Our crews bring medicine, radios and water filters to people cut off by floods and landslides, and too often the last few kilometres can't be driven or walked. I'd like us to build our own large quadcopter for that. It should settle over a packed crate, pick it up, fly it across and set it down, with nobody standing near it at either end. The load is 5 kg, crate included, and it has to hover for half an hour with that on board. The crates exist already: 400 mm square, 150 mm high, flat underneath, on a 200 mm square foot in the middle, so the four corners are free and 80 mm off the ground.

It travels assembled on our trailer, which gives it 2.4 m over the blade tips and 550 mm of height. Ready to fly but without a crate it should stay under 10 kg, so that one person can lift it. It lands on rough ground, often one foot first, in dust, and a shower shouldn't end a mission. The pilot must be able to stop the rotors from the handset whatever the electronics are doing, and there must also be a way to cut the power by hand.

We'd make about ten a year in our own workshop, and the crews who fly them also mend them. A damaged arm has to come off with hand tools without taking the middle apart, and batteries must change without any tools. Cost matters in a middling way: I'd rather pay for being back in the air the same day than for looks, but this isn't a showpiece.

## Design

**Lift first, because it sets the size**

The packs will dominate the mass. I set a budget of 7.8 kg without the crate, but the pieces below add up to more: about 6.3 kg of bought parts with the packs, and 2.6 kg of made pieces, screws and leads, so 8.9 kg. I size the lift for that: 13.9 kg with the crate, 136 N, or 34 N a rotor.

Hover power falls as the discs grow. With 736 mm propellers (29 inch) each disc has 0.425 m², and the ideal power is 34 × √(34 / (2 × 1.225 × 0.425)) = 194 W. Four of them at a hopeful overall efficiency of 0.65 draw 1,200 W. With 18 inch propellers the same sum gives about 1,900 W, and the packs would last 22 minutes. So the discs are large, and the 2.4 m limit puts the rotors 830 mm from the centre. The discs then end 462 mm from the centre, well outside the crate's corners at 283 mm, so the wash doesn't blow straight down on the load.

Two 6-cell packs of 16 Ah in series hold 44.4 V × 16 Ah = 710 Wh. Full thrust of 66 N asks about 2.3 N·m at 3,200 rpm. A flat 90 rpm/V outrunner gives 2.5 N·m at peak, and hover takes 2.3 × 34/66 = 1.2 N·m of its steady 1.3. It drives the propeller directly. Four times 66 N is 1.9 times the loaded weight.

**Taking hold of a crate with nobody there**

A winch and hook need someone to hook on, and the crate would swing. One gripper in the middle would have to reach round a 566 mm diagonal from where the packs want to hang. I put one claw on each arm instead, pivoting 400 mm out and 33 mm below the tube's axis, so each starts outside the crate and carries a quarter of it.

Opened by 50 degrees, the tips stand over 600 mm from the centre, clear of the crate as the craft comes down. Shut by 20 degrees, they reach about 45 mm under the corners and are 75 mm high at most, just below the crate's underside. Once the crate hangs, they close to about 23 degrees, where they meet its corners. The worst lever is at full closure, 40 degrees: 235 mm in the hook, or 252 if a load rests on the tip. There 12.3 N asks up to 3.1 N·m of the servo, and 25 N at 2 g up to 6.3. At 23 degrees the crate's lever is 171 mm, and 12.3 N asks 2.1. A 12 V servo with steel gears gives 3.3 steady and 10 at stall. A small flanged bearing opposite it carries the other side of the pivot, so the spline isn't a cantilever.

The claws are 8 mm polycarbonate, routed as a truss. They bend when something knocks them, and the crew can see through them.

**Thin arms**

The arms are bought carbon tube, 16 × 12 mm, with I = π(16⁴ − 12⁴)/64 = 2,199 mm⁴. From the outer root clamp's face to the rotor is 643 mm, so 66 N gives 42 N·m, 154 MPa, and about 18 mm of lift from the tube alone, near 20 with the give at its seat. Aluminium of the same size would lift more than twice as far. A 20 × 18 carbon tube would be stiffer and lighter, but I want arms and legs to share one clamp, and a 2 mm wall under the clamps. The price is a slow bending mode: 66 N over 20 mm is 3.3 N/mm, under some 0.65 kg, so about 11 Hz. The attitude loop needs a notch there, which is still to be set.

The legs are 16 × 14 tube, 400 mm long, splayed by 15 degrees from 739 mm out, beyond the sweep of the opening claws. They hold the arms' axes 410 mm up, which gives room for the crate under the battery box: its lid is 308 mm above the ground and the crate's top 230.

For rough ground I let one foot take the whole loaded weight. The foot touches down 842 mm out, so the arm's root sees 136 × 655 mm = 89 N·m and 324 MPa, twice the flight load. That is the arm's real load case.

**Clamps, not holes**

Drilling the tubes would weaken them where they bend most, and glued joints can't be changed in the field. So the tubes are held in slit rings, each closed by one M3 screw. Forty are 6 mm wide. The eight where the arms leave the centre are 10 mm, because that pair, 23 mm apart, may see 89 N·m / 23 mm = 3.9 kN, or 24 MPa over 16 × 10 mm of tube.

At the centre the rings stand between two star-shaped plates of 1.5 mm 7075, 28 mm apart. Carbon laminate would save about 0.2 kg there, but aluminium bends where laminate splinters, and the crews can remake it from a sheet. The innermost ring is 46 mm out, so that its pinch screw lies just outside the 85 mm deck and a key reaches it from above.

**How it gets made**

At ten craft a year nothing justifies a hard mould. Plates, brackets and rings are laser-cut from aluminium, then reamed and tapped where it matters; this asks for flat outlines and round inside corners. Spacers, hangers, stub axles and propeller caps are turned. The pods under the motors are printed in ASA and are only covers: motor, controller and arm stay joined without them. Box, lid and hood are formed from polypropylene sheet over routed tools, which asks for draft and generous corners.

The box hangs mouth down, so its roof sheds water. It carries only its lid: four aluminium hangers run through its roof to a folded plate that holds packs, power board, regulator and radio.

**Leads and stopping**

Supply and signal run inside each arm. An XT30 plug is 10.2 × 5.2 mm, 11.4 across its corners, so it passes the 12 mm bore, and an arm slides off its leads with the plugs still on them. The servo leads run outside. The flight board stands on four soft mounts of 0.35 N/mm; under 120 g that is 17 Hz, below the rotors' 29 to 53.

The motor pulses pass a gate that only the receiver's run line opens, so the handset stops the rotors whatever the processor does. A loop key joins the two packs, and pulling it cuts the power.

**Putting together and mending**

Claw bracket, leg bracket and motor mount are screwed together on the bench, slid onto the arm and pinched. The centre is built around its root clamps; then the arms slide in, the box and battery plate go on from below, and the flight board, deck and hood from above. Propellers come after a test without them, and the loop key last.

To change an arm: lift the hood off, take the arm's pod off, pull the two supply and signal plugs and the end bushes, unplug the servo at the flight board, slacken four screws from above, and draw it out.

**Check against the brief**

- 5 kg: thrust met by calculation, at 1.9 times the weight, or 1.8 if the craft grows to 10 kg. Hover at 36.8 N a rotor then takes 2.3 × 36.8/66 = 1.28 N·m of the motors' steady 1.3, so their heat is to be tested. Claws missed on an uneven grip: sharing evenly they need 2.1 of 3.3 N·m, but a crate that rests on two opposite ones asks 4.2 of each, above the steady rating. Self-locking worm drives must replace the servos; they are slower and heavier.
- Half an hour: missed if a fifth of the charge is to stay in the packs, and at 15 kg even without that. At 1,200 W they are empty after 35 minutes. But hover's 1.2 N·m at 2,300 rpm is 290 W at each shaft, so with 15 percent lost in motors and controllers the draw is about 1,360 W: 31 minutes, or 25 with that reserve. The packs need denser, dearer cells: at 15 kg with the crate the draw is 1,360 × (15/13.9)^1.5 = 1,525 W, which empties the present packs in 28 minutes, and 1,525 W × 0.5 h / 0.8 is about 950 Wh. Whether they also give the 100 A of four controllers at 25 A is to be checked.
- Span: met at 2,396 mm, only 4 mm inside the limit. Height: met, 489 mm over the hood; the parachute must stay within the 61 mm above it.
- Under 10 kg: open. The model comes to about 8.9 kg, over my own budget of 7.8, and the parts listed at the end are still to be added.
- Crate, with nobody near: missed. The claws fit with 5 mm under its corners, but a craft turned by 10 degrees loses nearly all of their 45 mm reach, and there is no camera to land by. Cameras with a video link must show the pilot the crate and all four hooks, also when a stone stops a claw; the grip is then to be tested.
- Rough ground: to be tested, above all the tube at 324 MPa, or 350 at 15 kg.
- Shower: missed. The box has openings in its roof and round the loop key. It needs seals there, and how they close round leads and key without tying the box to them is to be worked out. Dust gets in the same way, and through the pods' openings; to be tested. The flight board alone would be open at its sides, so a hood stands over it on the top plate, clear of the soft mounts, and comes off by hand with four thumb screws. The pods need their openings for air, so the controllers must be potted up to their sockets, with the heat sinks bare. Their plugs lie under the air slot in the motor plate, so they must be packed with silicone grease.
- Arm with hand tools: the plates stay closed, but the inner bush sits between them, 43 mm from the centre, and is awkward to reach; to be tested. Batteries without tools: met with straps and a snap-on lid, but from below.
- Rotor stop and hand cut-off: provided; the stop is to be tested.
- Ten a year: the processes suit it. Cost: not costed; the parts are to be priced before release. Back in the air the same day: not shown; an arm change with spares at hand has to be timed.

Two dangers I don't accept. Losing one motor loses the craft, so it needs a parachute that stops the other rotors and opens by itself. The claws have no brake, so losing servo power can drop the crate; the worm drives must hold it without current. Shaking can make a self-locking worm creep, so this is to be tested with the rotors running.

Weak spots that stay open: a sideways 12 N at a claw's tip is, by estimate, 0.6 of yield, so about 20 N would bend it for good, and harder knocks need a claw thicker than 8 mm. A claw that hangs plumb clears the ground by only 25 mm, less the arms' sag, so the craft must land with its claws shut by 15 degrees or more, or wide open. As they close round a crate they sweep past at 23 mm, where a stone can stop them. A crate in the claws has its foot only 3 mm above the level of the craft's own feet, so with the arms flexed it can touch down first. Before release the claws' shape and pivots must change, so that they sweep higher over the ground and lift the crate further as they close.

Not yet in the model that follows:

- Parachute, with its lowest height to be tested, worm drives, and cameras with their link: no flight outside a test field without them.
- Packs, the box's seals, and the claws' new shape and pivots: no release to the crews without them.
- All of it together, with the potting, may add 1.0 kg, or the 10 kg are missed.

design.py (build123d, millimetres) builds the pieces and their assembly, and ends with product, the parts list, where each made piece names the folder of its shop programs. Its other words: bodies: what moves as one, the first standing still; joins: how the copies of a body hold; joints: a tree, each at 0 in the pose drawn; cables: drawn only; order: each copy with the way it comes from, and how far; show: about six seconds of the product at work; in_place: wound, tied or threaded where it sits; yearly: how many are made in a year; spec: the ratings, loads, sizes and flows of such a product; drives: what moves each axis; tools: tool points with their payload; balances: it walks, flies, swims or balances. Part 1 of 2:

FILE: design.py
"""Rescue quadcopter with four claws: 2.4 m span, 5 kg payload."""
from math import atan2, cos, degrees, radians, sin, sqrt, tan

from build123d import *


# Sizes along an arm are radii from the centre; its heights count from the tube's axis.
ARM_ANGLES = (45, 135, 225, 315)
ROTOR_R = 830
PLATE_T = 1.5  # centre and battery plates
BRACKET_T = 2  # claw and leg plates
MOTOR_PLATE_T = 3
M3_HOLE, M4_HOLE = 3.2, 4.3
M3_CORE, M4_CORE = 2.5, 3.3
WINDOW_R = 1.2  # inside corners of cut plates
EDGE = 0.3  # lead-in chamfers and broken edges

# Tubes and their clamps
TUBE_D = 16
ARM_WALL, LEG_WALL = 2, 1
CLAMP_SPAN = 28  # between the plates
CLAMP_L, CLAMP_POST, CLAMP_RING_D, CLAMP_CORNER = 29, 6, 24, 1
CLAMP_T, ROOT_CLAMP_T = 6, 10  # the wide ones stand where an arm leaves the centre plates
CLAMP_BORE, CLAMP_SLIT, CLAMP_THREAD = 16.03, 1, 10  # the tube slides in until one screw draws the slit shut
CLAMP_PITCH = 23
ROOT_CLAMPS = (46, 69, 159, 182)
CLAW_CLAMPS = (389, 438)
LEG_ARM_CLAMPS = (729, 764)
MOTOR_CLAMPS = (780, 803)
ARM_START, ARM_END = ROOT_CLAMPS[0] - CLAMP_T / 2, MOTOR_CLAMPS[1] + CLAMP_T / 2  # set flush with the last clamps
BUSH_BORE, BUSH_COLLAR_D, BUSH_COLLAR_T, BUSH_L = 9.5, 15, 1.5, 3
CLAMP_FACE = CLAMP_SPAN / 2
STAR_FACE = CLAMP_FACE + PLATE_T
BRACKET_FACE = CLAMP_FACE + BRACKET_T
MOTOR_FACE = CLAMP_FACE + MOTOR_PLATE_T

# Centre plates
STAR_TIP, STAR_TIP_W, STAR_WAIST, STAR_CORNER = 196, 41, 104, 3
SPACER_R = 86
STAR_WINDOW_R, STAR_WINDOW_D, STAR_SLOT_R, STAR_SLOT = 55, 40, 114, (56, 26)  # in the bottom plate
SPACER_D, SPACER_THREAD, SPACER_DRILL = 6, 9, 12
GROMMET_HOLE, GROMMET_BORE, GROMMET_D, GROMMET_LIP = 35, 28, 42, 2.2

# Legs; places on a leg count down from the arm's axis
LEG_R, LEG_SPLAY = 739, 15
LEG_TOP, LEG_L = 20, 400
LEG_CLAMPS = (32, 53)
LEG_PLATE_RIM, LEG_PLATE_CORNER = 6, 4
FOOT_HEAD, FOOT_EDGE, FOOT_DEEP, FOOT_RIB_D = 3, 1.2, 11, 14.6
ARM_Z = ((LEG_TOP + LEG_L + FOOT_HEAD - FOOT_EDGE) * cos(radians(LEG_SPLAY))
         + (TUBE_D / 2 - FOOT_EDGE) * sin(radians(LEG_SPLAY)) + FOOT_EDGE)

# Claw brackets; their origin is on the tube's axis, above the pivot
PIVOT_R, PIVOT_DROP = 400, 33
BRACKET_OUTLINE = ((-21, 21), (-20, -48), (41, -48), (46, 21))
BRACKET_CORNER = 2
CROSS_L, CROSS_H, CROSS_WEB = 36, 32, 4
IDLER_WINDOW = ((10, -42), (34, -42), (34, -23))
# Standard-size servo with a 25-tooth spline
SERVO_L, SERVO_W, SERVO_UP, SERVO_DOWN, SERVO_AXIS = 40.4, 20, 9, 29, 10.1
SERVO_EARS, SERVO_EAR_T, SERVO_HOLES, SERVO_HOLE = 54.5, 2.5, (49.5, 10), 4.4
SERVO_COLLAR_D, SERVO_COLLAR_H, SPLINE_D, SPLINE_H, SPLINE_TEETH = 13, 1.6, 5.9, 3.8, 25
SERVO_PLAY, SERVO_LEAD_Z = 0.5, -25
SERVO_MID = SERVO_L / 2 - SERVO_AXIS
HORN_D, HORN_T, HORN_PCD, HORN_PILOT_H = 25, 3.4, 19, 2.5
# F684 flanged ball bearing opposite the servo, and the stub axle that runs in it
IDLER_BORE, IDLER_D, IDLER_W, IDLER_FLANGE_D, IDLER_FLANGE_T, IDLER_RING_D = 4, 9, 4, 10.3, 1, 5.6
STUB_FLANGE_D, STUB_FLANGE_T, STUB_NECK_D, STUB_SHOULDER_D, STUB_SHOULDER_L = 26, 2.5, 8, 5.4, 1
STUB_PILOT_H, STUB_JOURNAL_D, IDLER_SEAT = 2, 3.98, 8.99  # the outer ring is pressed, the journal slips in
STUB_FLOAT = 0.8  # the servo locates the claw; this takes up the sheets' tolerance

# Claws: a centre line of two arcs, each with its radius and its turn
CLAW_T = 8  # polycarbonate: a knock from the side bends it, and 12 N at the tip is 0.6 of its yield
CLAW_HEADING = 26  # outward from plumb, at the pivot
SHANK_R, SHANK_TURN, HOOK_R, HOOK_TURN = 455, 36, 80, 80
CLAW_WIDTHS = (32, 23, 15)  # at the pivot, the knee and the tip
CLAW_BORE, CLAW_PILOT_D = 10, 9.9
TRUSS_START, TRUSS_STEP, TRUSS_WINDOWS, TRUSS_WEB, TRUSS_CORNER = 8, 24, 11, 5, 1.8
HOOK_HOLES, HOOK_HOLE_D = (314, 338, 362), 8
CLAW_OPEN, CLAW_SHUT = 50, 40  # to each side of where the hook hangs under the pivot
CLAW_POSES = (0, 5, 3, 0)
SHANK_L, HOOK_L = SHANK_R * radians(SHANK_TURN), HOOK_R * radians(HOOK_TURN)

# Pods and motor plates; their origin is on the rotor's axis
POD_L, POD_W, POD_CORNER, POD_EDGE, POD_WALL = 116, 62, 14, 3, 1.6
POD_FLOOR, POD_NOSE = -21, (POD_L - POD_W) / 2
BELLY_X, BELLY_L, BELLY_W, BELLY_FLOOR, BELLY_CORNER, BELLY_EDGE = -10, 74, 43, -41, 8, 4
POD_SCREWS = [(x, side * y) for x, y in ((42, 20), (BELLY_X, 25)) for side in (1, -1)]
POD_BOSS_D, POD_HOLE, POD_HEAD_D, POD_HEAD_DEEP, POD_MOUTH = 9.4, 3.5, 6.2, 3, 20
VENT_L, VENT_W, VENT_PITCH, VENTS = 24, 4, 8, 5
ESC_L, ESC_W, ESC_H, ESC_FIN_H = 64, 34, 13, 4
PHASE_Y, PHASE_PITCH, PHASE_Z = -23, 2.6, 3  # the motor's leads leave it inboard, above the plate
NOTCH_Y, NOTCH_L, NOTCH_H = -18, 10, 11  # for those leads, in a corner of the pod's rim
SHAFT_OPENING, AIR_SLOT_X, AIR_SLOT = 16, 26, (44, 10)

# Flat outrunner, stator 81 x 10
MOTOR_D, MOTOR_H, MOTOR_PCD = 87, 30, 36
BASE_D, BASE_H, POST_D, POST_H = 48, 7, 30, 21
BEARING_BORE, BEARING_D, BEARING_W, BEARING_RING_D = 12, 24, 6, 15.8  # 6901
STATOR_D, STATOR_BORE, STATOR_YOKE, STATOR_Z, STATOR_H, SLOTS = 81, 52, 58, 10, 10, 36
TOOTH_W, SHOE_W, COIL_W, COIL_RISE = 2.4, 5.6, 4.8, 2
MAGNETS, MAGNET_T, AIR_GAP = 42, 1.5, 0.4
BELL_SKIRT, BELL_RIM, BELL_ROOF = 5, 26.5, 2
SEAT_D, PROP_BORE, PROP_PCD = 36, 10, 23

# Propellers, 29 x 9.5 inch. Rows: radius, leading and trailing edge across, their heights, thickness, squareness
HUB_D, HUB_T, BLADE_STEP = 37, 10, 15
BLADE = (
    (8, 16.5, -16.5, 5, 5, 9, 1), (23, 16, -16, 5, 5, 9, 1), (46, 15.5, -21, 6, 2.5, 8.6, 0.6),
    (70, 16, -34, 7.5, -5, 7.4, 0.2), (100, 17, -45, 8, -11, 6.4, 0), (135, 18, -49, 8, -10.5, 5.6, 0),
    (175, 18, -46, 8, -6, 5, 0), (225, 16.5, -38, 8, -1.5, 4.2, 0), (280, 14, -28, 8, 2, 3.3, 0),
    (323, 10.5, -19, 8, 4, 2.6, 0), (353, 6, -13, 8, 5.5, 1.9, 0), (368, 0, -9, 7.5, 6.5, 1.2, 0))
PROP_POSES = (0, 1, -2, 1)
CAP_D, CAP_T, CAP_HOLE, CAP_PILOT_D, CAP_PILOT_H, CAP_SINK = 33, 3, 7, 9.95, 3, 6.8

# Electronics on top, square with the arms
MOUNT_PITCH, MOUNT_H, MOUNT_STUD = 68, 10, 8
# Four mounts of 0.35 N/mm under 120 g swing at 17 Hz; the rotors turn at 29 to 53 Hz, and their blades pass at twice that.
MOUNT_D, MOUNT_WALL, MOUNT_VENT, MOUNT_CAP_D, MOUNT_CAP_T = 12, 0.7, 1.5, 9, 1
BOARD_T, BOARD_CORNER = 1.6, 3
FLIGHT_BOARD = 76
DECK, DECK_T, DECK_CORNER, DECK_SLOT = 85, 3, 3, (44, 4)
DECK_WINDOW = (18, 8)  # lets the GPS plug through
GPS, GPS_PITCH, GPS_RISE, PATCH, PATCH_T = 52, 46, 5, 38, 8
RECEIVER = (30, 20, 7)
OUTPUT_X, OUTPUT_PITCH = -32, 7  # the row of motor and servo sockets
FLIGHT_Z = STAR_FACE + MOUNT_H
DECK_Z = FLIGHT_Z + BOARD_T + CLAMP_SPAN
GPS_Z = DECK_Z + DECK_T + GPS_RISE

# Hood over them, on the top plate; inside sizes at the mouth. Its rim ends just short of the next clamp screws.
HOOD_X, HOOD_Y, HOOD_CORNER, HOOD_WALL = 168, 100, 16, 1
HOOD_RIM = (180, 130, 24)
HOOD_H = GPS_Z + BOARD_T + PATCH_T + 5 - STAR_FACE  # leaves the soft mounts 5 to move
HOOD_SCREW_L, HOOD_SCREW_HEAD_D, HOOD_SCREW_HEAD_H = 10, 12, 6

# Four solid hangers carry the battery plate; the box only rides on them in grommets
HANGER_PITCH, HANGER_D, HANGER_HEAD_D, HANGER_HEAD_L = (72, 172), 8, 12, 8
ROOF_HOLE, ROOF_GROMMET_D, ROOF_LIP = 11, 14, 3
HANGER_L = HANGER_HEAD_L + 2 * ROOF_LIP + PLATE_T
TRAY_Z = ARM_Z - STAR_FACE - HANGER_L - PLATE_T

# Box, mouth down, and its lid; inside sizes at the mouth
BOX_X, BOX_Y, BOX_CORNER, BOX_H = 204, 284, 34, 75
BOX_WALL, BOX_DRAFT, BOX_EDGE, BOX_ROOT, BOX_FLANGE = 1.5, 3, 9, 3, 5
LID_H, LID_WALL, LID_DRAFT, LID_EDGE, LID_PLAY = 11.5, 1.2, 30, 1.5, 1
# The tabs stand on the short walls beside the corners, where the box is stiff. They catch by 3.4, and the rim leads them in by 2.
TAB_PITCH, TAB_L, TAB_REACH, TAB_CORNER, TAB_PLAY = 108, 24, 5.5, 1.2, 0.4
BOX_Z = TRAY_Z + PLATE_T + ROOF_LIP + BOX_WALL - BOX_H

# In the box
TRAY_X, TRAY_Y, TRAY_END, TRAY_CORNER = 185, 266, 152, 4  # between the bends, overall, and across its ends
TRAY_WINDOW_L, TRAY_RIB, TRAY_RIM, BOARD_WINDOW = 46, 24, 6.5, (40, 56)
FOLD_L, FOLD_H, FOLD_R, TONGUE_W, TONGUE_H = 216, 14, 1.5, 56, 35
BATTERY, BATTERY_EDGE, BATTERY_SOCKET_Z = (186, 80, 55), 4, -44
BATTERY_Y = HANGER_PITCH[1] / 2
PAD, PAD_PITCH = (124, 10, 5), 62
STRAP_W, STRAP_T, STRAP_PITCH, STRAP_SLOT = 20, 1.2, 120, (25, 3)
POWER_BOARD, POWER_HOLES, POWER_X = (64, 84), (55, 75), -55
STANDOFF_L, STANDOFF_AF = 10, 5.5
OUTLET_X, OUTLET_Y, OUTLET_PITCH, SENSE_AT = 24, 8, 9, (-5, -37)
INLET_X, INLET_PITCH, INLET_HOLE = -23, 14, 4.4
REGULATOR, REGULATOR_AT, REGULATOR_SCREW_PITCH = (55, 30, 16), (52, 26), 44
RADIO, RADIO_AT = (40, 22, 10), (50, -28)
KEY_DROP, KEY_PITCH, KEY_BARREL_D, KEY_PIN_D, KEY_SCREW_PITCH, KEY_REAR, KEY_FRONT = 24, 16, 11, 7, 38, 16, 3.5
KEY_SLEEVE, KEY_WALL_HOLE = 6, 13  # the key reaches through the box's wall and doesn't touch it
WASHER = (M3_HOLE, 7, 0.5)  # ISO 7089

# Keyed plugs: length, width, socket height, plug height, nose, pole pitch
AS150 = (30, 14, 14, 20, 12, 16)
XT30 = (10.2, 5.2, 9, 7, 5, 5)
MR30 = (13.2, 5.4, 7, 7, 4.5, 3.5)
KK3 = (7.6, 5.8, 8, 6, 5, 2.54)
KK4 = (10.2, 5.8, 8, 6, 5, 2.54)
KK5 = (12.7, 5.8, 8, 6, 5, 2.54)  # only the sense lead has five poles, so it can't change places with the radio's
KK6 = (15.2, 5.8, 8, 6, 5, 2.54)
XT30_HOLE = 1.8
BATTERY_WIRE, MOTOR_WIRE, SERVO_WIRE, SIGNAL_WIRE, THIN_WIRE, CORE_WIRE = 5, 3, 2.4, 2.6, 1.6, 1.2
TIE_R, TIE_W, TIE_T = 272, 2.5, 1

UP = (Align.CENTER, Align.CENTER, Align.MIN)
DOWN = (Align.CENTER, Align.CENTER, Align.MAX)


def grid(x, y):
    return [(i * x / 2, j * y / 2) for i in (-1, 1) for j in (-1, 1)]


def circle_of(diameter, start=45):
    return [(diameter / 2 * cos(radians(a)), diameter / 2 * sin(radians(a))) for a in range(start, start + 360, 90)]


def clamp_holes(places, origin=0):
    return [(x - origin, side * CLAMP_PITCH / 2) for x in places for side in (-1, 1)]


def rims(part, radius, *heights):
    """The round edges of that radius at those heights."""
    return [e for e in part.edges().filter_by(GeomType.CIRCLE)
            if abs(e.radius - radius) < 1e-3 and any(abs(e.arc_center.Z - z) < 1e-3 for z in heights)]


def window(corners, web, radius):
    """An opening of a lattice: the cell less half a web all round, with round corners."""
    with BuildSketch(mode=Mode.PRIVATE) as cell:
        with BuildLine():
            Polyline(*corners, close=True)
        make_face()
        if web:
            offset(amount=-web / 2, kind=Kind.INTERSECTION)
        fillet(cell.vertices(), radius)
    return cell.sketch


# ---------------------------------------------------------------- frame

def clamp_outline(bore):
    """A ring between two screw posts, slit through the one at +x."""
    with BuildSketch(mode=Mode.PRIVATE) as outline:
        Circle(CLAMP_RING_D / 2)
        with GridLocations(CLAMP_L - CLAMP_POST, 0, 2, 1):
            Rectangle(CLAMP_POST, CLAMP_SPAN)
        fillet([v for v in outline.vertices() if CLAMP_SLIT < abs(v.Y) < CLAMP_FACE - CLAMP_CORNER], CLAMP_CORNER)
        Circle(bore / 2, mode=Mode.SUBTRACT)
        Rectangle(CLAMP_L, CLAMP_SLIT, align=(Align.MIN, Align.CENTER), mode=Mode.SUBTRACT)
    return outline.sketch


def clamp(width):
    """Lies flat; the tube comes in from +z, and the pinch screw from +y."""
    with BuildPart() as ring:
        extrude(clamp_outline(CLAMP_BORE), amount=width / 2, both=True)
        with Locations((0, 0, width / 2)):
            Cone(CLAMP_BORE / 2, CLAMP_BORE / 2 + EDGE, EDGE, align=DOWN, mode=Mode.SUBTRACT)
        for side in (1, -1):  # tapped M3, but for the jaw under the pinch screw's head
            with Locations(Plane((0, side * CLAMP_FACE, 0), x_dir=(1, 0, 0), z_dir=(0, side, 0))):
                with Locations((CLAMP_PITCH / 2, 0)):
                    Hole((M3_HOLE if side > 0 else 3) / 2, CLAMP_FACE)
                with Locations((-CLAMP_PITCH / 2, 0)):
                    Hole(3 / 2, CLAMP_THREAD)
                    Hole(M3_CORE / 2, CLAMP_FACE)
    return ring.part


def make_tube_clamp():
    return clamp(CLAMP_T)


def make_root_clamp():
    return clamp(ROOT_CLAMP_T)


def tube(length, wall):
    """Along x from 0."""
    with BuildPart() as part:
        with BuildSketch(Plane.YZ):
            Circle(TUBE_D / 2)
            Circle(TUBE_D / 2 - wall, mode=Mode.SUBTRACT)
        extrude(amount=length)
    return part.part


def make_arm_tube():
    """Full thrust lifts its motor by 20. With its leg and motor it twists at 15 to 21 Hz, under the rotor's slowest
    turning in flight, and bends at 11 and at 85 Hz, to either side of the blades' passing in hover."""
    return tube(ARM_END - ARM_START, ARM_WALL)


def make_leg():
    return tube(LEG_L, LEG_WALL)


def star_plate(more_holes=()):
    """Four points along x and y, with hollow sides between them."""
    waist = circle_of(2 * STAR_WAIST)[0]
    with BuildPart() as plate:
        with BuildSketch() as outline:
            with BuildLine():
                with BuildLine(mode=Mode.PRIVATE) as quarter:
                    Line((STAR_TIP, -STAR_TIP_W / 2), (STAR_TIP, STAR_TIP_W / 2))
                    ThreePointArc((STAR_TIP, STAR_TIP_W / 2), waist, (STAR_TIP_W / 2, STAR_TIP))
                for turn in range(0, 360, 90):
                    add([edge.rotate(Axis.Z, turn) for edge in quarter.edges()])
            make_face()
            fillet(outline.vertices(), STAR_CORNER)
            Circle(GROMMET_HOLE / 2, mode=Mode.SUBTRACT)
        extrude(amount=PLATE_T)
        chamfer(plate.edges().filter_by(Plane.XY), EDGE)  # hands and leads meet these edges
        with PolarLocations(0, 4), Locations(*clamp_holes(ROOT_CLAMPS), circle_of(2 * SPACER_R)[0], *more_holes):
            Hole(M3_HOLE / 2)
    return plate.part


def make_top_plate():
    return star_plate(more_holes=[(MOUNT_PITCH / 2, MOUNT_PITCH / 2)])


def make_bottom_plate():
    with BuildPart() as plate:
        add(star_plate())
        with BuildSketch():
            with Locations(*circle_of(2 * STAR_WINDOW_R)):
                Circle(STAR_WINDOW_D / 2)
            with PolarLocations(STAR_SLOT_R, 4):
                SlotOverall(*STAR_SLOT)
        extrude(amount=PLATE_T, mode=Mode.SUBTRACT)
        chamfer(plate.edges(Select.LAST).filter_by(Plane.XY), EDGE)
        with Locations(Rot(0, 0, -ARM_ANGLES[0])), GridLocations(*HANGER_PITCH, 2, 2):  # square with the box
            Hole(M4_HOLE / 2)
    return plate.part


def make_hanger():
    """Stands on the battery plate, and is tapped M4 right through"""
    with BuildPart() as hanger:
        Cylinder(HANGER_D / 2, HANGER_L, align=UP)
        with Locations((0, 0, HANGER_L)):
            Cylinder(HANGER_HEAD_D / 2, HANGER_HEAD_L, align=DOWN)
        chamfer(rims(hanger, HANGER_D / 2, 0) + rims(hanger, HANGER_HEAD_D / 2, HANGER_L - HANGER_HEAD_L), EDGE)
        Hole(4 / 2)
    return hanger.part


def make_spacer():
    """Tapped M3 at both ends."""
    with BuildPart() as spacer:
        Cylinder(SPACER_D / 2, CLAMP_SPAN, align=UP)
        chamfer(spacer.edges().filter_by(GeomType.CIRCLE), EDGE)
        for end in (Plane.XY, Plane((0, 0, CLAMP_SPAN), z_dir=(0, 0, -1))):
            with Locations(end):
                Cylinder(3 / 2, SPACER_THREAD, align=UP, mode=Mode.SUBTRACT)
                Cylinder(M3_CORE / 2, SPACER_DRILL, align=UP, mode=Mode.SUBTRACT)
            with Locations(end.offset(SPACER_DRILL)):
                Cone(M3_CORE / 2, 0, M3_CORE / 2 / tan(radians(59)), align=UP, mode=Mode.SUBTRACT)
    return spacer.part


def on_leg(down, across):
    """A place on a leg plate."""
    a = radians(LEG_SPLAY)
    return down * sin(a) + across * cos(a), across * sin(a) - down * cos(a)


def make_leg_plate():
    side = CLAMP_PITCH / 2 + LEG_PLATE_RIM
    inner, outer = LEG_ARM_CLAMPS[0] - LEG_R - LEG_PLATE_RIM, LEG_ARM_CLAMPS[1] - LEG_R + LEG_PLATE_RIM
    end = LEG_CLAMPS[1] + LEG_PLATE_RIM
    with BuildPart() as plate:
        with BuildSketch() as outline:
            Polygon((inner, side), (inner, -CLAMP_PITCH / 2), on_leg(end, -side), on_leg(end, side), (outer, side), align=None)
            fillet(outline.vertices(), LEG_PLATE_CORNER)
        extrude(amount=BRACKET_T)
        with Locations(*clamp_holes(LEG_ARM_CLAMPS, LEG_R), *[on_leg(*p) for p in clamp_holes(LEG_CLAMPS)]):
            Hole(M3_HOLE / 2)
    return plate.part


# ---------------------------------------------------------------- claws

def bracket_blank():
    """Outline, clamp holes and lattice that both plates of a claw bracket share."""
    mid = sum(CLAW_CLAMPS) / 2 - PIVOT_R
    corners = [(mid + i * CROSS_L / 2, j * CROSS_H / 2) for i, j in ((-1, -1), (1, -1), (1, 1), (-1, 1))]
    cells = [window([a, b, (mid, 0)], CROSS_WEB, WINDOW_R) for a, b in zip(corners, corners[1:] + corners[:1])]
    with BuildSketch(mode=Mode.PRIVATE) as blank:
        Polygon(*BRACKET_OUTLINE, align=None)
        fillet(blank.vertices(), BRACKET_CORNER)
        with Locations(*clamp_holes(CLAW_CLAMPS, PIVOT_R)):
            Circle(M3_HOLE / 2, mode=Mode.SUBTRACT)
        add(cells, mode=Mode.SUBTRACT)
    return blank.sketch


def make_servo_plate():
    with BuildPart() as plate:
        extrude(bracket_blank(), amount=BRACKET_T)
        with BuildSketch():
            with Locations((SERVO_MID, -PIVOT_DROP)):
                RectangleRounded(SERVO_L + SERVO_PLAY, SERVO_W + SERVO_PLAY, WINDOW_R)
                with Locations(*grid(*SERVO_HOLES)):
                    Circle(M3_HOLE / 2)
        extrude(amount=BRACKET_T, mode=Mode.SUBTRACT)
    return plate.part


def make_idler_plate():
    with BuildPart() as plate:
        extrude(bracket_blank(), amount=BRACKET_T)
        extrude(window(IDLER_WINDOW, 0, WINDOW_R), amount=BRACKET_T, mode=Mode.SUBTRACT)
        with Locations(Plane((0, -PIVOT_DROP, 0), z_dir=(0, 0, -1))):  # seat of the F684 bearing, which comes from inside the bracket
            CounterSinkHole(IDLER_SEAT / 2, IDLER_SEAT / 2 + EDGE, counter_sink_angle=90)
    return plate.part


def on_claw(s, side=0, inset=0):
    """The point s along the claw's centre line; side 1 is its outer edge and -1 its inner one."""
    x = y = 0
    heading = radians(CLAW_HEADING)
    for radius, run in ((SHANK_R, min(s, SHANK_L)), (HOOK_R, max(s - SHANK_L, 0))):
        turned = heading - run / radius
        x, y, heading = x + radius * (cos(turned) - cos(heading)), y + radius * (sin(turned) - sin(heading)), turned
    root, knee, tip = CLAW_WIDTHS
    width = root + (knee - root) * s / SHANK_L if s < SHANK_L else knee + (tip - knee) * (s - SHANK_L) / HOOK_L
    out = side * (width / 2 - inset)
    return x + out * cos(heading), y + out * sin(heading)


def make_claw():
    """The pivot is the origin; the hook points to -x."""
    end = SHANK_L + HOOK_L
    nodes = [on_claw(TRUSS_START + i * TRUSS_STEP, 1 if i % 2 else -1, TRUSS_WEB / 2) for i in range(TRUSS_WINDOWS + 2)]
    cells = [window(nodes[i:i + 3][::-1 if i % 2 == 0 else 1], TRUSS_WEB, TRUSS_CORNER) for i in range(1, TRUSS_WINDOWS)]
    with BuildPart() as claw:
        with BuildSketch():
            with BuildLine():
                for side in (1, -1):
                    shank = ThreePointArc(*[on_claw(s, side) for s in (0, SHANK_L / 2, SHANK_L)])
                    TangentArc(shank @ 1, on_claw(end, side), tangent=shank % 1)
                SagittaArc(on_claw(0, -1), on_claw(0, 1), CLAW_WIDTHS[0] / 2)
                SagittaArc(on_claw(end, 1), on_claw(end, -1), CLAW_WIDTHS[2] / 2)
            make_face()
            add(cells, mode=Mode.SUBTRACT)
            with Locations(*[on_claw(s) for s in HOOK_HOLES]):
                Circle(HOOK_HOLE_D / 2, mode=Mode.SUBTRACT)
        extrude(amount=CLAW_T, dir=(0, 0, 1))
        Hole(CLAW_BORE / 2)
        with Locations(*circle_of(HORN_PCD)):
            Hole(M3_HOLE / 2)
    return claw.part


STUB_SHOULDER_Z = CLAMP_FACE - IDLER_FLANGE_T - CLAW_T / 2 - STUB_FLOAT
STUB_END_Z = STUB_SHOULDER_Z + STUB_FLOAT + IDLER_W + EDGE


def make_stub_axle():
    """Its flange lies on the claw at z = 0"""
    with BuildPart() as stub:
        Cylinder(CLAW_PILOT_D / 2, STUB_PILOT_H, align=DOWN)
        for diameter, top in ((STUB_FLANGE_D, STUB_FLANGE_T), (STUB_NECK_D, STUB_SHOULDER_Z - STUB_SHOULDER_L),
                              (STUB_SHOULDER_D, STUB_SHOULDER_Z), (STUB_JOURNAL_D, STUB_END_Z)):
            Cylinder(diameter / 2, top, align=UP)
        chamfer(rims(stub, CLAW_PILOT_D / 2, -STUB_PILOT_H) + rims(stub, STUB_JOURNAL_D / 2, STUB_END_Z)
                + rims(stub, STUB_FLANGE_D / 2, 0, STUB_FLANGE_T), EDGE)
        with Locations(*circle_of(HORN_PCD)):
            Hole(M3_HOLE / 2)
    return stub.part


def make_servo_case():
    """The underside of the ears is z = 0, and the output's axis z."""
    with BuildPart() as case:
        with Locations((-SERVO_MID, 0, -SERVO_DOWN)):
            Box(SERVO_L, SERVO_W, SERVO_UP + SERVO_DOWN, align=UP)
        fillet(case.edges().filter_by(Axis.Z), 1)
        for z in (4.5, -20):  # seams between lid, middle and floor
            with BuildSketch(Plane.XY.offset(z)), Locations((-SERVO_MID, 0)):
                Rectangle(SERVO_L + 1, SERVO_W + 1)
                RectangleRounded(SERVO_L - 0.5, SERVO_W - 0.5, 0.75, mode=Mode.SUBTRACT)
            extrude(amount=0.25, mode=Mode.SUBTRACT)
        with BuildSketch(), Locations((-SERVO_MID, 0)):
            RectangleRounded(SERVO_EARS, SERVO_W, 1.6)
            with Locations(*grid(*SERVO_HOLES)):
                Circle(SERVO_HOLE / 2, mode=Mode.SUBTRACT)
        extrude(amount=SERVO_EAR_T)
        with Locations((0, 0, SERVO_UP)):
            Cylinder(SERVO_COLLAR_D / 2, SERVO_COLLAR_H, align=UP)
        with Locations((0, 0, SERVO_UP + SERVO_COLLAR_H)):
            Hole(SPLINE_D / 2 + 0.05, 8)
    return case.part


def spline_outline():
    with BuildSketch(mode=Mode.PRIVATE) as teeth:
        Circle(SPLINE_D / 2)
        with PolarLocations(SPLINE_D / 2, SPLINE_TEETH):
            Rectangle(0.6, 0.3, mode=Mode.SUBTRACT)
    return teeth.sketch


def make_servo_output():
    """The top of the case's collar is z = 0."""
    with BuildPart() as output:
        extrude(spline_outline(), amount=SPLINE_H)
        Cylinder(SPLINE_D / 2, 8, align=DOWN)
        with Locations((0, 0, SPLINE_H)):
            Hole(3 / 2, 7)
    return output.part


HORN_FACE = BRACKET_FACE + SERVO_EAR_T - SERVO_UP - SERVO_COLLAR_H - CLAW_T / 2


def make_servo_horn():
    """Disc horn for a 25-tooth spline, in the output's coordinates."""
    with BuildPart() as horn:
        with Locations((0, 0, HORN_FACE)):
            Cylinder(HORN_D / 2, HORN_T, align=DOWN)
            Cylinder(CLAW_PILOT_D / 2, HORN_PILOT_H, align=UP)
        chamfer(rims(horn, CLAW_PILOT_D / 2, HORN_FACE + HORN_PILOT_H), EDGE)
        extrude(spline_outline(), amount=SPLINE_H, mode=Mode.SUBTRACT)
        Hole(M3_HOLE / 2)
        with Locations(*circle_of(HORN_PCD)):
            Hole(3 / 2)
    return horn.part


def make_ring(bore, outside, width):
    with BuildPart() as ring:
        Cylinder(outside / 2, width, align=UP)
        Hole(bore / 2)
    return ring.part


def make_idler_inner_ring():
    with BuildPart() as ring:
        add(make_ring(IDLER_BORE, IDLER_RING_D, IDLER_W))
        chamfer(rims(ring, IDLER_BORE / 2, 0, IDLER_W), 0.2)
    return ring.part


def make_idler_outer_ring():
    with BuildPart() as ring:
        Cylinder(IDLER_D / 2, IDLER_W, align=UP)
        Cylinder(IDLER_FLANGE_D / 2, IDLER_FLANGE_T, align=UP)
        Hole(IDLER_RING_D / 2 + 0.05)
    return ring.part


# ---------------------------------------------------------------- pods and rotors

def pod_outline(inset=0):
    """Round at the outer end, with blunt corners at the inner one."""
    with BuildSketch(mode=Mode.PRIVATE) as outline:
        with Locations((POD_NOSE, 0)):
            Rectangle(POD_L - POD_W / 2 - inset, POD_W - 2 * inset, align=(Align.MAX, Align.CENTER))
        fillet(outline.vertices().group_by(Axis.X)[0], POD_CORNER - inset)
        with Locations((POD_NOSE, 0)):
            Circle(POD_W / 2 - inset)
    return outline.sketch


def make_motor_plate():
    with BuildPart() as plate:
        extrude(pod_outline(), amount=MOTOR_PLATE_T)
        Hole(SHAFT_OPENING / 2)
        with BuildSketch(), Locations((AIR_SLOT_X, 0)):  # lets air through from the motor to the controller
            SlotOverall(*AIR_SLOT, rotation=90)
        extrude(amount=MOTOR_PLATE_T, mode=Mode.SUBTRACT)
        with Locations(*clamp_holes(MOTOR_CLAMPS, ROTOR_R)):
            Hole(M3_HOLE / 2)
        with Locations(*circle_of(MOTOR_PCD)):
            Hole(M4_HOLE / 2)
        with Locations(*POD_SCREWS):  # tapped M3
            Hole(3 / 2)
    return plate.part


def pod_body(inset):
    """Tub and belly; with the wall as inset, the room in them."""
    with BuildPart(mode=Mode.PRIVATE) as tub:
        with BuildSketch(Plane.XY.offset(POD_FLOOR + inset)):
            add(pod_outline(inset))
        extrude(amount=CLAMP_FACE - POD_FLOOR)
        fillet(tub.edges().group_by(Axis.Z)[0], POD_EDGE - inset)
        with BuildSketch(Plane.XY.offset(BELLY_FLOOR + inset)), Locations((BELLY_X, 0)):
            RectangleRounded(BELLY_L - 2 * inset, BELLY_W - 2 * inset, BELLY_CORNER - inset)
        extrude(amount=-BELLY_FLOOR)
        fillet(tub.edges().group_by(Axis.Z)[0], BELLY_EDGE - inset)
    return tub.part


def make_pod():
    """Only a cover: it comes off without a plug being pulled."""
    with BuildPart() as pod:
        add(pod_body(0))
        add(pod_body(POD_WALL), mode=Mode.SUBTRACT)
        with BuildSketch(Plane.XY.offset(CLAMP_FACE)):  # screw bosses, which run into the wall
            for x, y in POD_SCREWS:
                with Locations(Location((x, y), degrees(atan2(y, max(x - POD_NOSE, 0))))):
                    Circle(POD_BOSS_D / 2)
                    Rectangle(POD_BOSS_D, POD_BOSS_D, align=(Align.MIN, Align.CENTER))
            add(pod_outline(POD_WALL / 2), mode=Mode.INTERSECT)
        extrude(amount=POD_FLOOR + POD_WALL - CLAMP_FACE)
        with Locations(*POD_SCREWS):
            Hole(POD_HOLE / 2)
        with Locations(Plane.XY.offset(POD_FLOOR)), Locations(*POD_SCREWS):
            Cylinder(POD_HEAD_D / 2, POD_HEAD_DEEP, align=UP, mode=Mode.SUBTRACT)
        with BuildSketch(Plane.YZ.offset(-POD_L / 2)):  # the tube and the cooling air come in here
            with Locations((0, CLAMP_FACE)):
                SlotCenterToCenter(2 * CLAMP_FACE, POD_MOUTH, rotation=90)
            with Locations((NOTCH_Y, CLAMP_FACE)):  # and the motor's leads here
                RectangleRounded(POD_W / 2, 2 * NOTCH_H, 2, align=(Align.MAX, Align.CENTER))
        extrude(amount=NOTCH_L, mode=Mode.SUBTRACT)
        with BuildSketch(Plane.XY.offset(BELLY_FLOOR)), Locations((BELLY_X, 0)):  # vents under the heat sink
            with GridLocations(VENT_PITCH, 0, VENTS, 1):
                SlotOverall(VENT_L, VENT_W, rotation=90)
        extrude(amount=POD_WALL, mode=Mode.SUBTRACT)
    return pod.part


def make_propeller_cap():
    with BuildPart() as cap:
        Cylinder(CAP_D / 2, CAP_T, align=UP)
        Cylinder(CAP_PILOT_D / 2, CAP_PILOT_H, align=DOWN)  # centres in the propeller's 10 mm bore
        chamfer(rims(cap, CAP_D / 2, 0, CAP_T) + rims(cap, CAP_PILOT_D / 2, -CAP_PILOT_H), EDGE)
        Hole(CAP_HOLE / 2)
        with Locations(Plane.XY.offset(CAP_T)), Locations(*circle_of(PROP_PCD)):
            CounterSinkHole(M3_HOLE / 2, CAP_SINK / 2, counter_sink_angle=90)
    return cap.part


def blade_section(x, lead, trail, lead_z, trail_z, thick, square):
    """A cambered aerofoil, which squares up toward the hub."""
    front, chord = Vector(x, lead, lead_z), Vector(0, trail - lead, trail_z - lead_z)
    normal = Vector(0, chord.Z, -chord.Y).normalized()
    points = []
    for angle in range(0, 360, 15):
        c, s = cos(radians(angle)), sin(radians(angle))
        along = (1 - c) / 2
        foil = s * (0.45 + 0.22 * c) + 0.35 * s * s
        block = abs(s) ** 0.45 * (1 if s > 0 else -1) / 2
        points.append(front + chord * along + normal * thick * (foil * (1 - square) + block * square))
    return Face(Wire([Edge.make_spline(points, periodic=True, parameters=list(range(len(points) + 1)))]))


def blade_row(x):
    """The row at any radius, on smooth curves through the given ones."""
    i = max(i for i, row in enumerate(BLADE[:-1]) if row[0] <= x)
    before, a, b, after = (BLADE[min(max(i + j, 0), len(BLADE) - 1)] for j in (-1, 0, 1, 2))
    step = b[0] - a[0]
    t = (x - a[0]) / step
    return [p + (q - p) * t * t * (3 - 2 * t) + step * t * (1 - t) * ((q - o) / (b[0] - before[0]) * (1 - t) - (r - p) / (after[0] - a[0]) * t)
            for o, p, q, r in zip(before, a, b, after)]


def propeller(clockwise):
    with BuildPart(mode=Mode.PRIVATE) as blade:
        loft([blade_section(*blade_row(x)) for x in range(BLADE[0][0], BLADE[-1][0] + 1, BLADE_STEP)])
        if clockwise:
            mirror(about=Plane.XZ, mode=Mode.REPLACE)
    with BuildPart() as prop:
        Cylinder(HUB_D / 2, HUB_T, align=UP)
        with PolarLocations(0, 2):
            add(blade.part)
        with BuildSketch():
            Circle(PROP_BORE / 2)
            with Locations(*circle_of(PROP_PCD)):
                Circle(M3_HOLE / 2)
        extrude(amount=HUB_T, mode=Mode.SUBTRACT)
    return prop.part


def make_anticlockwise_propeller():
    return propeller(False)


def make_clockwise_propeller():
    return propeller(True)


LINK_R = STATOR_YOKE / 2 + 1.5
PHASES = [(-sqrt(LINK_R ** 2 - y ** 2), y) for y in (PHASE_Y + i * PHASE_PITCH for i in (-1, 0, 1))]


def make_motor_base():
    with BuildPart() as base:
        Cylinder(BASE_D / 2, BASE_H, align=UP)
        Cylinder(POST_D / 2, POST_H, align=UP)
        with Locations((0, 0, STATOR_Z)):
            Cylinder(STATOR_BORE / 2, STATOR_H / 2, align=UP)
        Hole(BEARING_D / 2 - 1.5)
        with Locations((0, 0, 0), (0, 0, POST_H - BEARING_W)):
            Cylinder(BEARING_D / 2, BEARING_W, align=UP, mode=Mode.SUBTRACT)
        with Locations(*circle_of(MOTOR_PCD)):
            Cylinder(4 / 2, BASE_H, align=UP, mode=Mode.SUBTRACT)
    return base.part


def make_motor_stator():
    with BuildPart() as stator:
        with BuildSketch(Plane.XY.offset(STATOR_Z)):
            Circle(STATOR_YOKE / 2)
            with PolarLocations(STATOR_D / 2, SLOTS):
                Rectangle((STATOR_D - STATOR_BORE) / 2, TOOTH_W, align=(Align.MAX, Align.CENTER))
                Rectangle(1, SHOE_W, align=(Align.MAX, Align.CENTER))
            Circle(STATOR_BORE / 2, mode=Mode.SUBTRACT)
        extrude(amount=STATOR_H)
    return stator.part


def make_motor_winding():
    length = (STATOR_D - STATOR_YOKE) / 2 - 3
    with BuildPart() as winding:
        with Locations((0, 0, STATOR_Z + STATOR_H / 2)), PolarLocations((STATOR_D + STATOR_YOKE) / 4, SLOTS):
            Box(length, COIL_W, STATOR_H + 2 * COIL_RISE)
            Box(length, TOOTH_W, STATOR_H, mode=Mode.SUBTRACT)
        with BuildSketch(Plane.XY.offset(BASE_H + 0.2)):  # the ring that links the coils
            Circle(LINK_R + 1.5)
            Circle(LINK_R - 1.5, mode=Mode.SUBTRACT)
        extrude(amount=1.5)
        with BuildSketch(Plane.XY.offset(PHASE_Z - SERVO_WIRE / 2)), Locations(*PHASES):  # the three phase ends
            Rectangle(SERVO_WIRE, SERVO_WIRE - 0.4)
        extrude(amount=BASE_H - PHASE_Z + SERVO_WIRE)
    return winding.part


BELL_BORE = STATOR_D + 2 * (AIR_GAP + MAGNET_T)
CLIP_T = 1


def make_motor_bell():
    """With its shaft, the propeller's seat and its pilot."""
    shaft, roof = BEARING_BORE / 2, BELL_RIM - BELL_ROOF
    with BuildPart() as bell:
        with BuildSketch(Plane.XZ):
            Polygon((0, -2.5), (shaft, -2.5), (shaft, -CLIP_T), (shaft - 0.5, -CLIP_T), (shaft - 0.5, 0), (shaft, 0),
                    (shaft, POST_H), (shaft + 1.5, POST_H), (shaft + 1.5, POST_H + 0.5), (SEAT_D / 2, POST_H + 0.5),
                    (SEAT_D / 2 + 4, roof + 1), (BELL_BORE / 2, roof - 1), (BELL_BORE / 2, BELL_SKIRT), (MOTOR_D / 2, BELL_SKIRT),
                    (MOTOR_D / 2, BELL_RIM - 1.5), (MOTOR_D / 2 - 1.5, BELL_RIM), (SEAT_D / 2 + 1, MOTOR_H - 1.5), (SEAT_D / 2, MOTOR_H),
                    (PROP_BORE / 2 - 0.02, MOTOR_H), (PROP_BORE / 2 - 0.02, MOTOR_H + 4.5), (PROP_BORE / 2 - 0.5, MOTOR_H + 5),
                    (0, MOTOR_H + 5), align=None)
        revolve(axis=Axis.Z)
        with Locations(Plane.XY.offset(MOTOR_H)), Locations(*circle_of(PROP_PCD)):
            Hole(3 / 2, 8)
    return bell.part


def make_motor_magnets():
    with BuildPart() as magnets:
        with BuildSketch(Plane.XY.offset(STATOR_Z)):
            Circle(BELL_BORE / 2)
            Circle(BELL_BORE / 2 - MAGNET_T, mode=Mode.SUBTRACT)
            with PolarLocations(BELL_BORE / 2 - MAGNET_T, MAGNETS):
                Rectangle(2 * MAGNET_T - 0.8, 1, mode=Mode.SUBTRACT)
        extrude(amount=STATOR_H)
    return magnets.part


# ---------------------------------------------------------------- electrics

def keyed_outline(kind, inset=0):
    with BuildSketch(mode=Mode.PRIVATE) as outline:
        Rectangle(kind[0] - 2 * inset, kind[1] - 2 * inset)
        chamfer(outline.vertices().group_by(Axis.X)[0], kind[1] / 4 - inset / 2)
    return outline.sketch


def make_socket(kind):
    height, nose = kind[2], kind[4]
    with BuildPart(mode=Mode.PRIVATE) as socket:
        extrude(keyed_outline(kind), amount=height)
        with BuildSketch(Plane.XY.offset(height)):
            add(keyed_outline(kind, 0.8))
        extrude(amount=-nose, mode=Mode.SUBTRACT)
    return socket.part


def make_plug(kind):
    """As mated, in its socket's coordinates."""
    with BuildPart() as plug:
        for inset, length in ((0, kind[3]), (0.8, -kind[4])):
            with BuildSketch(Plane.XY.offset(kind[2])):
                add(keyed_outline(kind, inset))
            extrude(amount=length)
    return plug.part


ESC_Z = -CLAMP_FACE - ESC_H
ESC_SCREWS = clamp_holes(MOTOR_CLAMPS[1:], ROTOR_R)
ESC_POWER, ESC_SIGNAL, ESC_PHASES = (
    Plane((BELLY_X + ESC_L / 2 - kind[2], y, kind[1] / 2 - CLAMP_FACE), x_dir=(0, 1, 0), z_dir=(1, 0, 0)).location
    for kind, y in ((XT30, 3), (KK3, 13), (MR30, -10)))


def make_speed_controller():
    """In the pod's coordinates: it hangs under the outer motor clamp, heat sink down, with its sockets facing outward"""
    with BuildPart() as esc:
        with BuildSketch(Plane.XY.offset(ESC_Z)), Locations((BELLY_X, 0)):
            RectangleRounded(ESC_L, ESC_W, 2)
        extrude(amount=ESC_H)
        with Locations((BELLY_X, 0, ESC_Z)), GridLocations(VENT_PITCH / 2, 0, 2 * VENTS + 1, 1):
            Box(2, ESC_W, ESC_FIN_H, align=UP, mode=Mode.SUBTRACT)
        with Locations(Plane.XY.offset(ESC_Z)), Locations(*ESC_SCREWS):
            Cylinder(6.5 / 2, ESC_FIN_H, align=UP, mode=Mode.SUBTRACT)
            Cylinder(M3_HOLE / 2, ESC_H, align=UP, mode=Mode.SUBTRACT)
        for place, kind in ((ESC_POWER, XT30), (ESC_SIGNAL, KK3), (ESC_PHASES, MR30)):
            add(place * make_socket(kind))
    return esc.part


def drilled_board(size, pitch, pole_pairs=()):
    """With its screw holes, and the holes of its heavy poles: each pair has a place, a pitch and a diameter."""
    with BuildPart() as board:
        with BuildSketch():
            RectangleRounded(*size, BOARD_CORNER)
        extrude(amount=BOARD_T)
        with Locations(*grid(*pitch)):
            Hole(M3_HOLE / 2)
        for (x, y, turn), apart, diameter in pole_pairs:
            with Locations(Location((x, y), turn)), GridLocations(apart, 0, 2, 1):
                Hole(diameter / 2)
    return board.part


def make_flight_board():
    return drilled_board((FLIGHT_BOARD, FLIGHT_BOARD), (MOUNT_PITCH, MOUNT_PITCH), [(SERVO_RAIL_SOCKET, XT30[5], XT30_HOLE)])


def make_power_board():
    """The battery leads are soldered into it"""
    return drilled_board(POWER_BOARD, POWER_HOLES, [(INLET, INLET_PITCH, INLET_HOLE), *[(outlet, XT30[5], XT30_HOLE) for outlet in OUTLETS]])


def make_gps_board():
    return drilled_board((GPS, GPS), (GPS_PITCH, GPS_PITCH))


def make_block(length, width, height, edge=1):
    """A cased module that stands on z = 0."""
    with BuildPart() as block:
        Box(length, width, height, align=UP)
        fillet(block.edges().filter_by(Axis.Z), edge)
    return block.part


def make_deck():
    with BuildPart() as deck:
        with BuildSketch():
            RectangleRounded(DECK, DECK, DECK_CORNER)
            with PolarLocations(MOUNT_PITCH / 2, 4):
                SlotOverall(*DECK_SLOT, rotation=90, mode=Mode.SUBTRACT)
            with Locations(GPS_SOCKET[:2]):
                RectangleRounded(*DECK_WINDOW, 1.5, mode=Mode.SUBTRACT)
        extrude(amount=DECK_T)
        with Locations(*grid(MOUNT_PITCH, MOUNT_PITCH), *grid(GPS_PITCH, GPS_PITCH)):
            Hole(M3_HOLE / 2)
    return deck.part


def flatted_ball(diameter, height):
    with BuildPart(mode=Mode.PRIVATE) as ball:
        Sphere(diameter / 2)
        Box(2 * diameter, 2 * diameter, height, mode=Mode.INTERSECT)
    return ball.part


def make_mount_rubber():
    """A hollow, vented ball between the caps of its two studs."""
    with BuildPart() as rubber:
        with Locations((0, 0, MOUNT_H / 2)):
            for inset, mode in ((0, Mode.ADD), (MOUNT_WALL, Mode.SUBTRACT)):
                add(flatted_ball(MOUNT_D - 2 * inset, MOUNT_H - 2 * (MOUNT_CAP_T + inset)), mode=mode)
            Cylinder(MOUNT_VENT / 2, 2 * MOUNT_D, rotation=(90, 0, 0), mode=Mode.SUBTRACT)
    return rubber.part


def make_mount_stud():
    with BuildPart() as stud:
        Cylinder(MOUNT_CAP_D / 2, MOUNT_CAP_T, align=UP)
        Cylinder(3 / 2, MOUNT_STUD, align=DOWN)
        chamfer(stud.edges().group_by(Axis.Z)[0], EDGE)
    return stud.part


def make_regulator():
    with BuildPart() as regulator:
        add(make_block(*REGULATOR, 2))
        with Locations((0, 0, REGULATOR[2])), GridLocations(4, 0, 7, 1):
            Box(2, REGULATOR[1], 4, align=DOWN, mode=Mode.SUBTRACT)
        with GridLocations(REGULATOR_SCREW_PITCH, 0, 2, 1):
            Cylinder(3 / 2, 7, align=UP, mode=Mode.SUBTRACT)
    return regulator.part


def make_telemetry_radio():
    with BuildPart() as radio:
        add(make_block(*RADIO))
        with Locations((RADIO[0] / 2 - 6, 0, RADIO[2])):  # stub antenna
            Cylinder(4, 42, align=UP)
        fillet(radio.edges().group_by(Axis.Z)[-1], 2)
    return radio.part


BATTERY_SOCKET = Plane((0, AS150[4] - BATTERY[1] / 2, BATTERY_SOCKET_Z), x_dir=(1, 0, 0), z_dir=(0, -1, 0)).location


def make_battery():
    with BuildPart() as battery:
        Box(*BATTERY, align=DOWN)
        fillet(battery.edges(), BATTERY_EDGE - 0.5)
        with BuildSketch(Plane(BATTERY_SOCKET)):  # the socket is let into the case
            add(keyed_outline(AS150))
        extrude(amount=AS150[2], mode=Mode.SUBTRACT)
        add(BATTERY_SOCKET * make_socket(AS150))
    return battery.part


def make_battery_strap():
    """Round battery, pads and plate, in the battery's coordinates."""
    with BuildPart() as strap:
        with BuildSketch(Plane.YZ) as loop:
            for grow, mode in ((STRAP_T, Mode.ADD), (0, Mode.SUBTRACT)):
                with BuildSketch(mode=mode) as side, Locations((0, PAD[2] + PLATE_T + grow)):
                    Rectangle(BATTERY[1] + 2 * grow, BATTERY[2] + PAD[2] + PLATE_T + 2 * grow, align=(Align.CENTER, Align.MAX))
                    fillet(side.vertices().group_by(Axis.Y)[0], BATTERY_EDGE - 0.5 + grow)
        extrude(loop.sketch, amount=STRAP_W / 2, both=True)
    return strap.part


def make_battery_pad():
    with BuildPart() as pad:
        with BuildSketch():
            RectangleRounded(PAD[0], PAD[1], 2)
        extrude(amount=PAD[2])
    return pad.part


def make_key_socket():
    """Its flange lies on the inside of the battery plate's tongue, at z = 0."""
    with BuildPart() as socket:
        with BuildSketch():
            SlotCenterToCenter(KEY_SCREW_PITCH, KEY_BARREL_D + 3)
            with GridLocations(KEY_SCREW_PITCH, 0, 2, 1):
                Circle(3 / 2, mode=Mode.SUBTRACT)
        extrude(amount=-5)
        with Locations((0, 0, KEY_FRONT)), GridLocations(KEY_PITCH, 0, 2, 1):
            Cylinder(KEY_BARREL_D / 2, KEY_FRONT + KEY_REAR, align=DOWN)
            Hole(KEY_PIN_D / 2, 12)
    return socket.part


def make_loop_key():
    with BuildPart() as key:
        with BuildSketch(Plane.XY.offset(KEY_FRONT + KEY_SLEEVE)):
            SlotCenterToCenter(KEY_PITCH, KEY_BARREL_D + 1)
        extrude(amount=12)
        fillet(key.edges().group_by(Axis.Z)[-1], 3)
        with Locations((0, 0, KEY_FRONT)), GridLocations(KEY_PITCH, 0, 2, 1):
            Cylinder(KEY_BARREL_D / 2 - 0.5, KEY_SLEEVE, align=UP)
            Cylinder(KEY_PIN_D / 2, 11, align=DOWN)
    return key.part


# ---------------------------------------------------------------- box

def box_form(grow, x=BOX_X, y=BOX_Y, corner=BOX_CORNER, height=BOX_H - BOX_WALL):
    """The inside of the box, or of the hood, on its base plate; grown by the wall, the outside."""
    side = grow / cos(radians(BOX_DRAFT))
    with BuildPart(mode=Mode.PRIVATE) as form:
        with BuildSketch():
            RectangleRounded(x + 2 * side, y + 2 * side, corner + side)
        extrude(amount=height + grow, taper=BOX_DRAFT)
        fillet(form.edges().group_by(Axis.Z)[-1], BOX_EDGE + grow)
        with Locations((0, 0, grow)):
            Box(x + 60, y + 60, 10, align=DOWN)
        floor = form.faces().filter_by(Plane.XY).sort_by(Axis.Z)[1]
        fillet(floor.inner_wires()[0].edges(), BOX_ROOT)
    return form.part


FLANGE_X, FLANGE_Y, FLANGE_CORNER = BOX_X + 2 * BOX_FLANGE, BOX_Y + 2 * BOX_FLANGE, BOX_CORNER + BOX_FLANGE
KEY_Z = TRAY_Z - KEY_DROP - BOX_Z
KEY_WALL = Plane((BOX_X / 2 - KEY_Z * tan(radians(BOX_DRAFT)), 0, KEY_Z), x_dir=(0, 1, 0), z_dir=(1, 0, 0))


def box_outline():
    """The flange, with the four tabs that the lid snaps over."""
    with BuildSketch(mode=Mode.PRIVATE) as outline:
        RectangleRounded(FLANGE_X, FLANGE_Y, FLANGE_CORNER)
        with GridLocations(TAB_PITCH, 0, 2, 1):
            Rectangle(TAB_L, FLANGE_Y + 2 * TAB_REACH)
        fillet([v for v in outline.vertices() if abs(abs(abs(v.X) - TAB_PITCH / 2) - TAB_L / 2) < 1e-3], TAB_CORNER)
    return outline.sketch


def make_box():
    with BuildPart() as box:
        add(box_form(BOX_WALL))
        add(box_form(0), mode=Mode.SUBTRACT)
        extrude(box_outline(), amount=BOX_H, mode=Mode.INTERSECT)
        with Locations((0, 0, BOX_H)):
            Hole(GROMMET_HOLE / 2)
            with GridLocations(*HANGER_PITCH, 2, 2):
                Hole(ROOF_HOLE / 2)
        with Locations(KEY_WALL), GridLocations(KEY_PITCH, 0, 2, 1):
            Cylinder(KEY_WALL_HOLE / 2, 4 * BOX_WALL, mode=Mode.SUBTRACT)
    return box.part


def make_hood():
    """Stands mouth down on the top plate, square with the arms."""
    size = (HOOD_X, HOOD_Y, HOOD_CORNER, HOOD_H)
    with BuildPart() as hood:
        add(box_form(HOOD_WALL, *size))
        add(box_form(0, *size), mode=Mode.SUBTRACT)
        with BuildSketch():
            RectangleRounded(*HOOD_RIM)
        extrude(amount=HOOD_H + HOOD_WALL, mode=Mode.INTERSECT)
        with Locations(*circle_of(2 * SPACER_R)):
            Hole(M3_HOLE / 2)
    return hood.part


def lid_form(grow, below=0):
    """The inside of the lid, mouth down; grown by the wall, the outside."""
    side = LID_PLAY + (LID_H + below) * tan(radians(LID_DRAFT)) + grow / cos(radians(LID_DRAFT))
    with BuildPart(mode=Mode.PRIVATE) as form:
        with BuildSketch(Plane.XY.offset(-below)):
            RectangleRounded(FLANGE_X + 2 * side, FLANGE_Y + 2 * side, FLANGE_CORNER + side)
        extrude(amount=below + LID_H + grow, taper=LID_DRAFT)
        fillet(form.edges().group_by(Axis.Z)[-1], LID_EDGE + grow)
    return form.part

LID_WINDOW_L, LID_WINDOW_W, LID_WINDOW_Z = TAB_L + 8, 8, LID_H - BOX_WALL - TAB_PLAY
LID_WINDOWS = grid(TAB_PITCH, FLANGE_Y + LID_WINDOW_W - 2 * LID_PLAY)


def make_lid():
    with BuildPart() as lid:
        add(lid_form(LID_WALL))
        add(lid_form(0, 1), mode=Mode.SUBTRACT)
        with BuildSketch(Plane.XY.offset(LID_WINDOW_Z)), Locations(*LID_WINDOWS):  # windows for the box's tabs
            SlotOverall(LID_WINDOW_L, LID_WINDOW_W)
        extrude(amount=LID_H, mode=Mode.SUBTRACT)
    return lid.part


POWER_POSTS = [(POWER_X + x, y) for x, y in grid(*POWER_HOLES)]
REGULATOR_SCREWS = [(REGULATOR_AT[0] + side * REGULATOR_SCREW_PITCH / 2, REGULATOR_AT[1]) for side in (-1, 1)]


def tray_outline():
    """The battery plate between its two bends."""
    rib = HANGER_PITCH[0] / 2
    inner, outer = rib + TRAY_RIB / 2, TRAY_X / 2 - TRAY_RIM
    with BuildSketch(mode=Mode.PRIVATE) as outline:
        with PolarLocations(0, 2):
            Polygon((-TRAY_X / 2, 0), (TRAY_X / 2, 0), (TRAY_X / 2, FOLD_L / 2), (TRAY_END / 2, TRAY_Y / 2),
                    (-TRAY_END / 2, TRAY_Y / 2), (-TRAY_X / 2, FOLD_L / 2), align=None)
        fillet([v for v in outline.vertices() if abs(v.Y) > FOLD_L / 2 + 1], TRAY_CORNER)
        Circle(GROMMET_HOLE / 2, mode=Mode.SUBTRACT)
        with Locations((POWER_X, 0)):
            RectangleRounded(*BOARD_WINDOW, 2 * TRAY_CORNER, mode=Mode.SUBTRACT)
        with Locations((0, BATTERY_Y), (0, -BATTERY_Y)):
            RectangleRounded(2 * rib - TRAY_RIB, TRAY_WINDOW_L, 2 * TRAY_CORNER, mode=Mode.SUBTRACT)
            with GridLocations(inner + outer, 0, 2, 1):
                RectangleRounded(outer - inner, TRAY_WINDOW_L, 2 * TRAY_CORNER, mode=Mode.SUBTRACT)
            with GridLocations(STRAP_PITCH, BATTERY[1] + STRAP_SLOT[1], 2, 2):
                SlotOverall(*STRAP_SLOT, mode=Mode.SUBTRACT)
        with GridLocations(*HANGER_PITCH, 2, 2):
            Circle(M4_HOLE / 2, mode=Mode.SUBTRACT)
        with Locations(*POWER_POSTS, *REGULATOR_SCREWS):
            Circle(M3_HOLE / 2, mode=Mode.SUBTRACT)
    return outline.sketch


def fold_outline(tongue):
    """A folded edge below its bend, with the plate's underside at y = 0. One has the tongue for the key socket."""
    with BuildSketch(mode=Mode.PRIVATE) as outline:
        with Locations((0, -FOLD_R)):
            Rectangle(FOLD_L, FOLD_H - FOLD_R, align=(Align.CENTER, Align.MAX))
            if tongue:
                Rectangle(TONGUE_W, TONGUE_H - FOLD_R, align=(Align.CENTER, Align.MAX))
        fillet([v for v in outline.vertices() if v.Y < -2 * FOLD_R], TRAY_CORNER)
        if tongue:
            for pitch, diameter in ((KEY_PITCH, KEY_BARREL_D + 0.5), (KEY_SCREW_PITCH, M3_HOLE)):
                with Locations((0, -KEY_DROP)), GridLocations(pitch, 0, 2, 1):
                    Circle(diameter / 2, mode=Mode.SUBTRACT)
    return outline.sketch


def make_battery_plate():
    """Carries all that is in the box. Its folded edges stiffen it, and guide and stop the packs at their ends"""
    with BuildPart() as plate:
        extrude(tray_outline(), amount=PLATE_T, dir=(0, 0, 1))
        for side in (1, -1):
            with BuildSketch(Plane((side * TRAY_X / 2, 0, -FOLD_R), x_dir=(side, 0, 0), z_dir=(0, -side, 0))):
                Circle(FOLD_R + PLATE_T)
                Circle(FOLD_R, mode=Mode.SUBTRACT)
                Rectangle(FOLD_H, FOLD_H, align=(Align.MIN, Align.MIN), mode=Mode.INTERSECT)
            extrude(amount=FOLD_L / 2, both=True)
            with BuildSketch(Plane((side * (TRAY_X / 2 + FOLD_R), 0, 0), x_dir=(0, side, 0), z_dir=(side, 0, 0))):
                add(fold_outline(tongue=side > 0))
            extrude(amount=PLATE_T)
    return plate.part


# ---------------------------------------------------------------- standard parts

def make_button_screw(d, length):
    """ISO 7380"""
    head, height, key = {3: (5.7, 1.65, 2), 4: (7.6, 2.2, 2.5)}[d]
    with BuildPart() as screw:
        with BuildSketch(Plane.XZ):
            with BuildLine():
                Polyline((key * 0.65, height), (0, height), (0, -length), (d * 0.38, -length), (d / 2, d * 0.12 - length),
                         (d / 2, 0), (head / 2, 0), (head / 2, height * 0.15))
                SagittaArc((key * 0.65, height), (head / 2, height * 0.15), height * 0.12)
            make_face()
        revolve(axis=Axis.Z)
        with BuildSketch(Plane.XY.offset(height)):
            RegularPolygon(key / 2, 6, major_radius=False)
        extrude(amount=-height * 0.65, mode=Mode.SUBTRACT)
    return screw.part


def make_countersunk_screw(length):
    """ISO 10642, M3"""
    with BuildPart() as screw:
        Cylinder(3 / 2, length, align=DOWN)
        Cone(3 / 2, 6.72 / 2, 1.86, align=DOWN)
        with BuildSketch():
            RegularPolygon(1, 6, major_radius=False)
        extrude(amount=-1.2, mode=Mode.SUBTRACT)
    return screw.part


def make_lock_nut():
    """ISO 10511, M3"""
    flats, body, height = 5.5, 2.4, 4
    with BuildPart() as nut:
        with BuildSketch():
            RegularPolygon(flats / 2, 6, major_radius=False, rotation=30)
        extrude(amount=body)
        Cylinder(flats * 0.47, height, align=UP)
        Hole(3 / 2)
    return nut.part
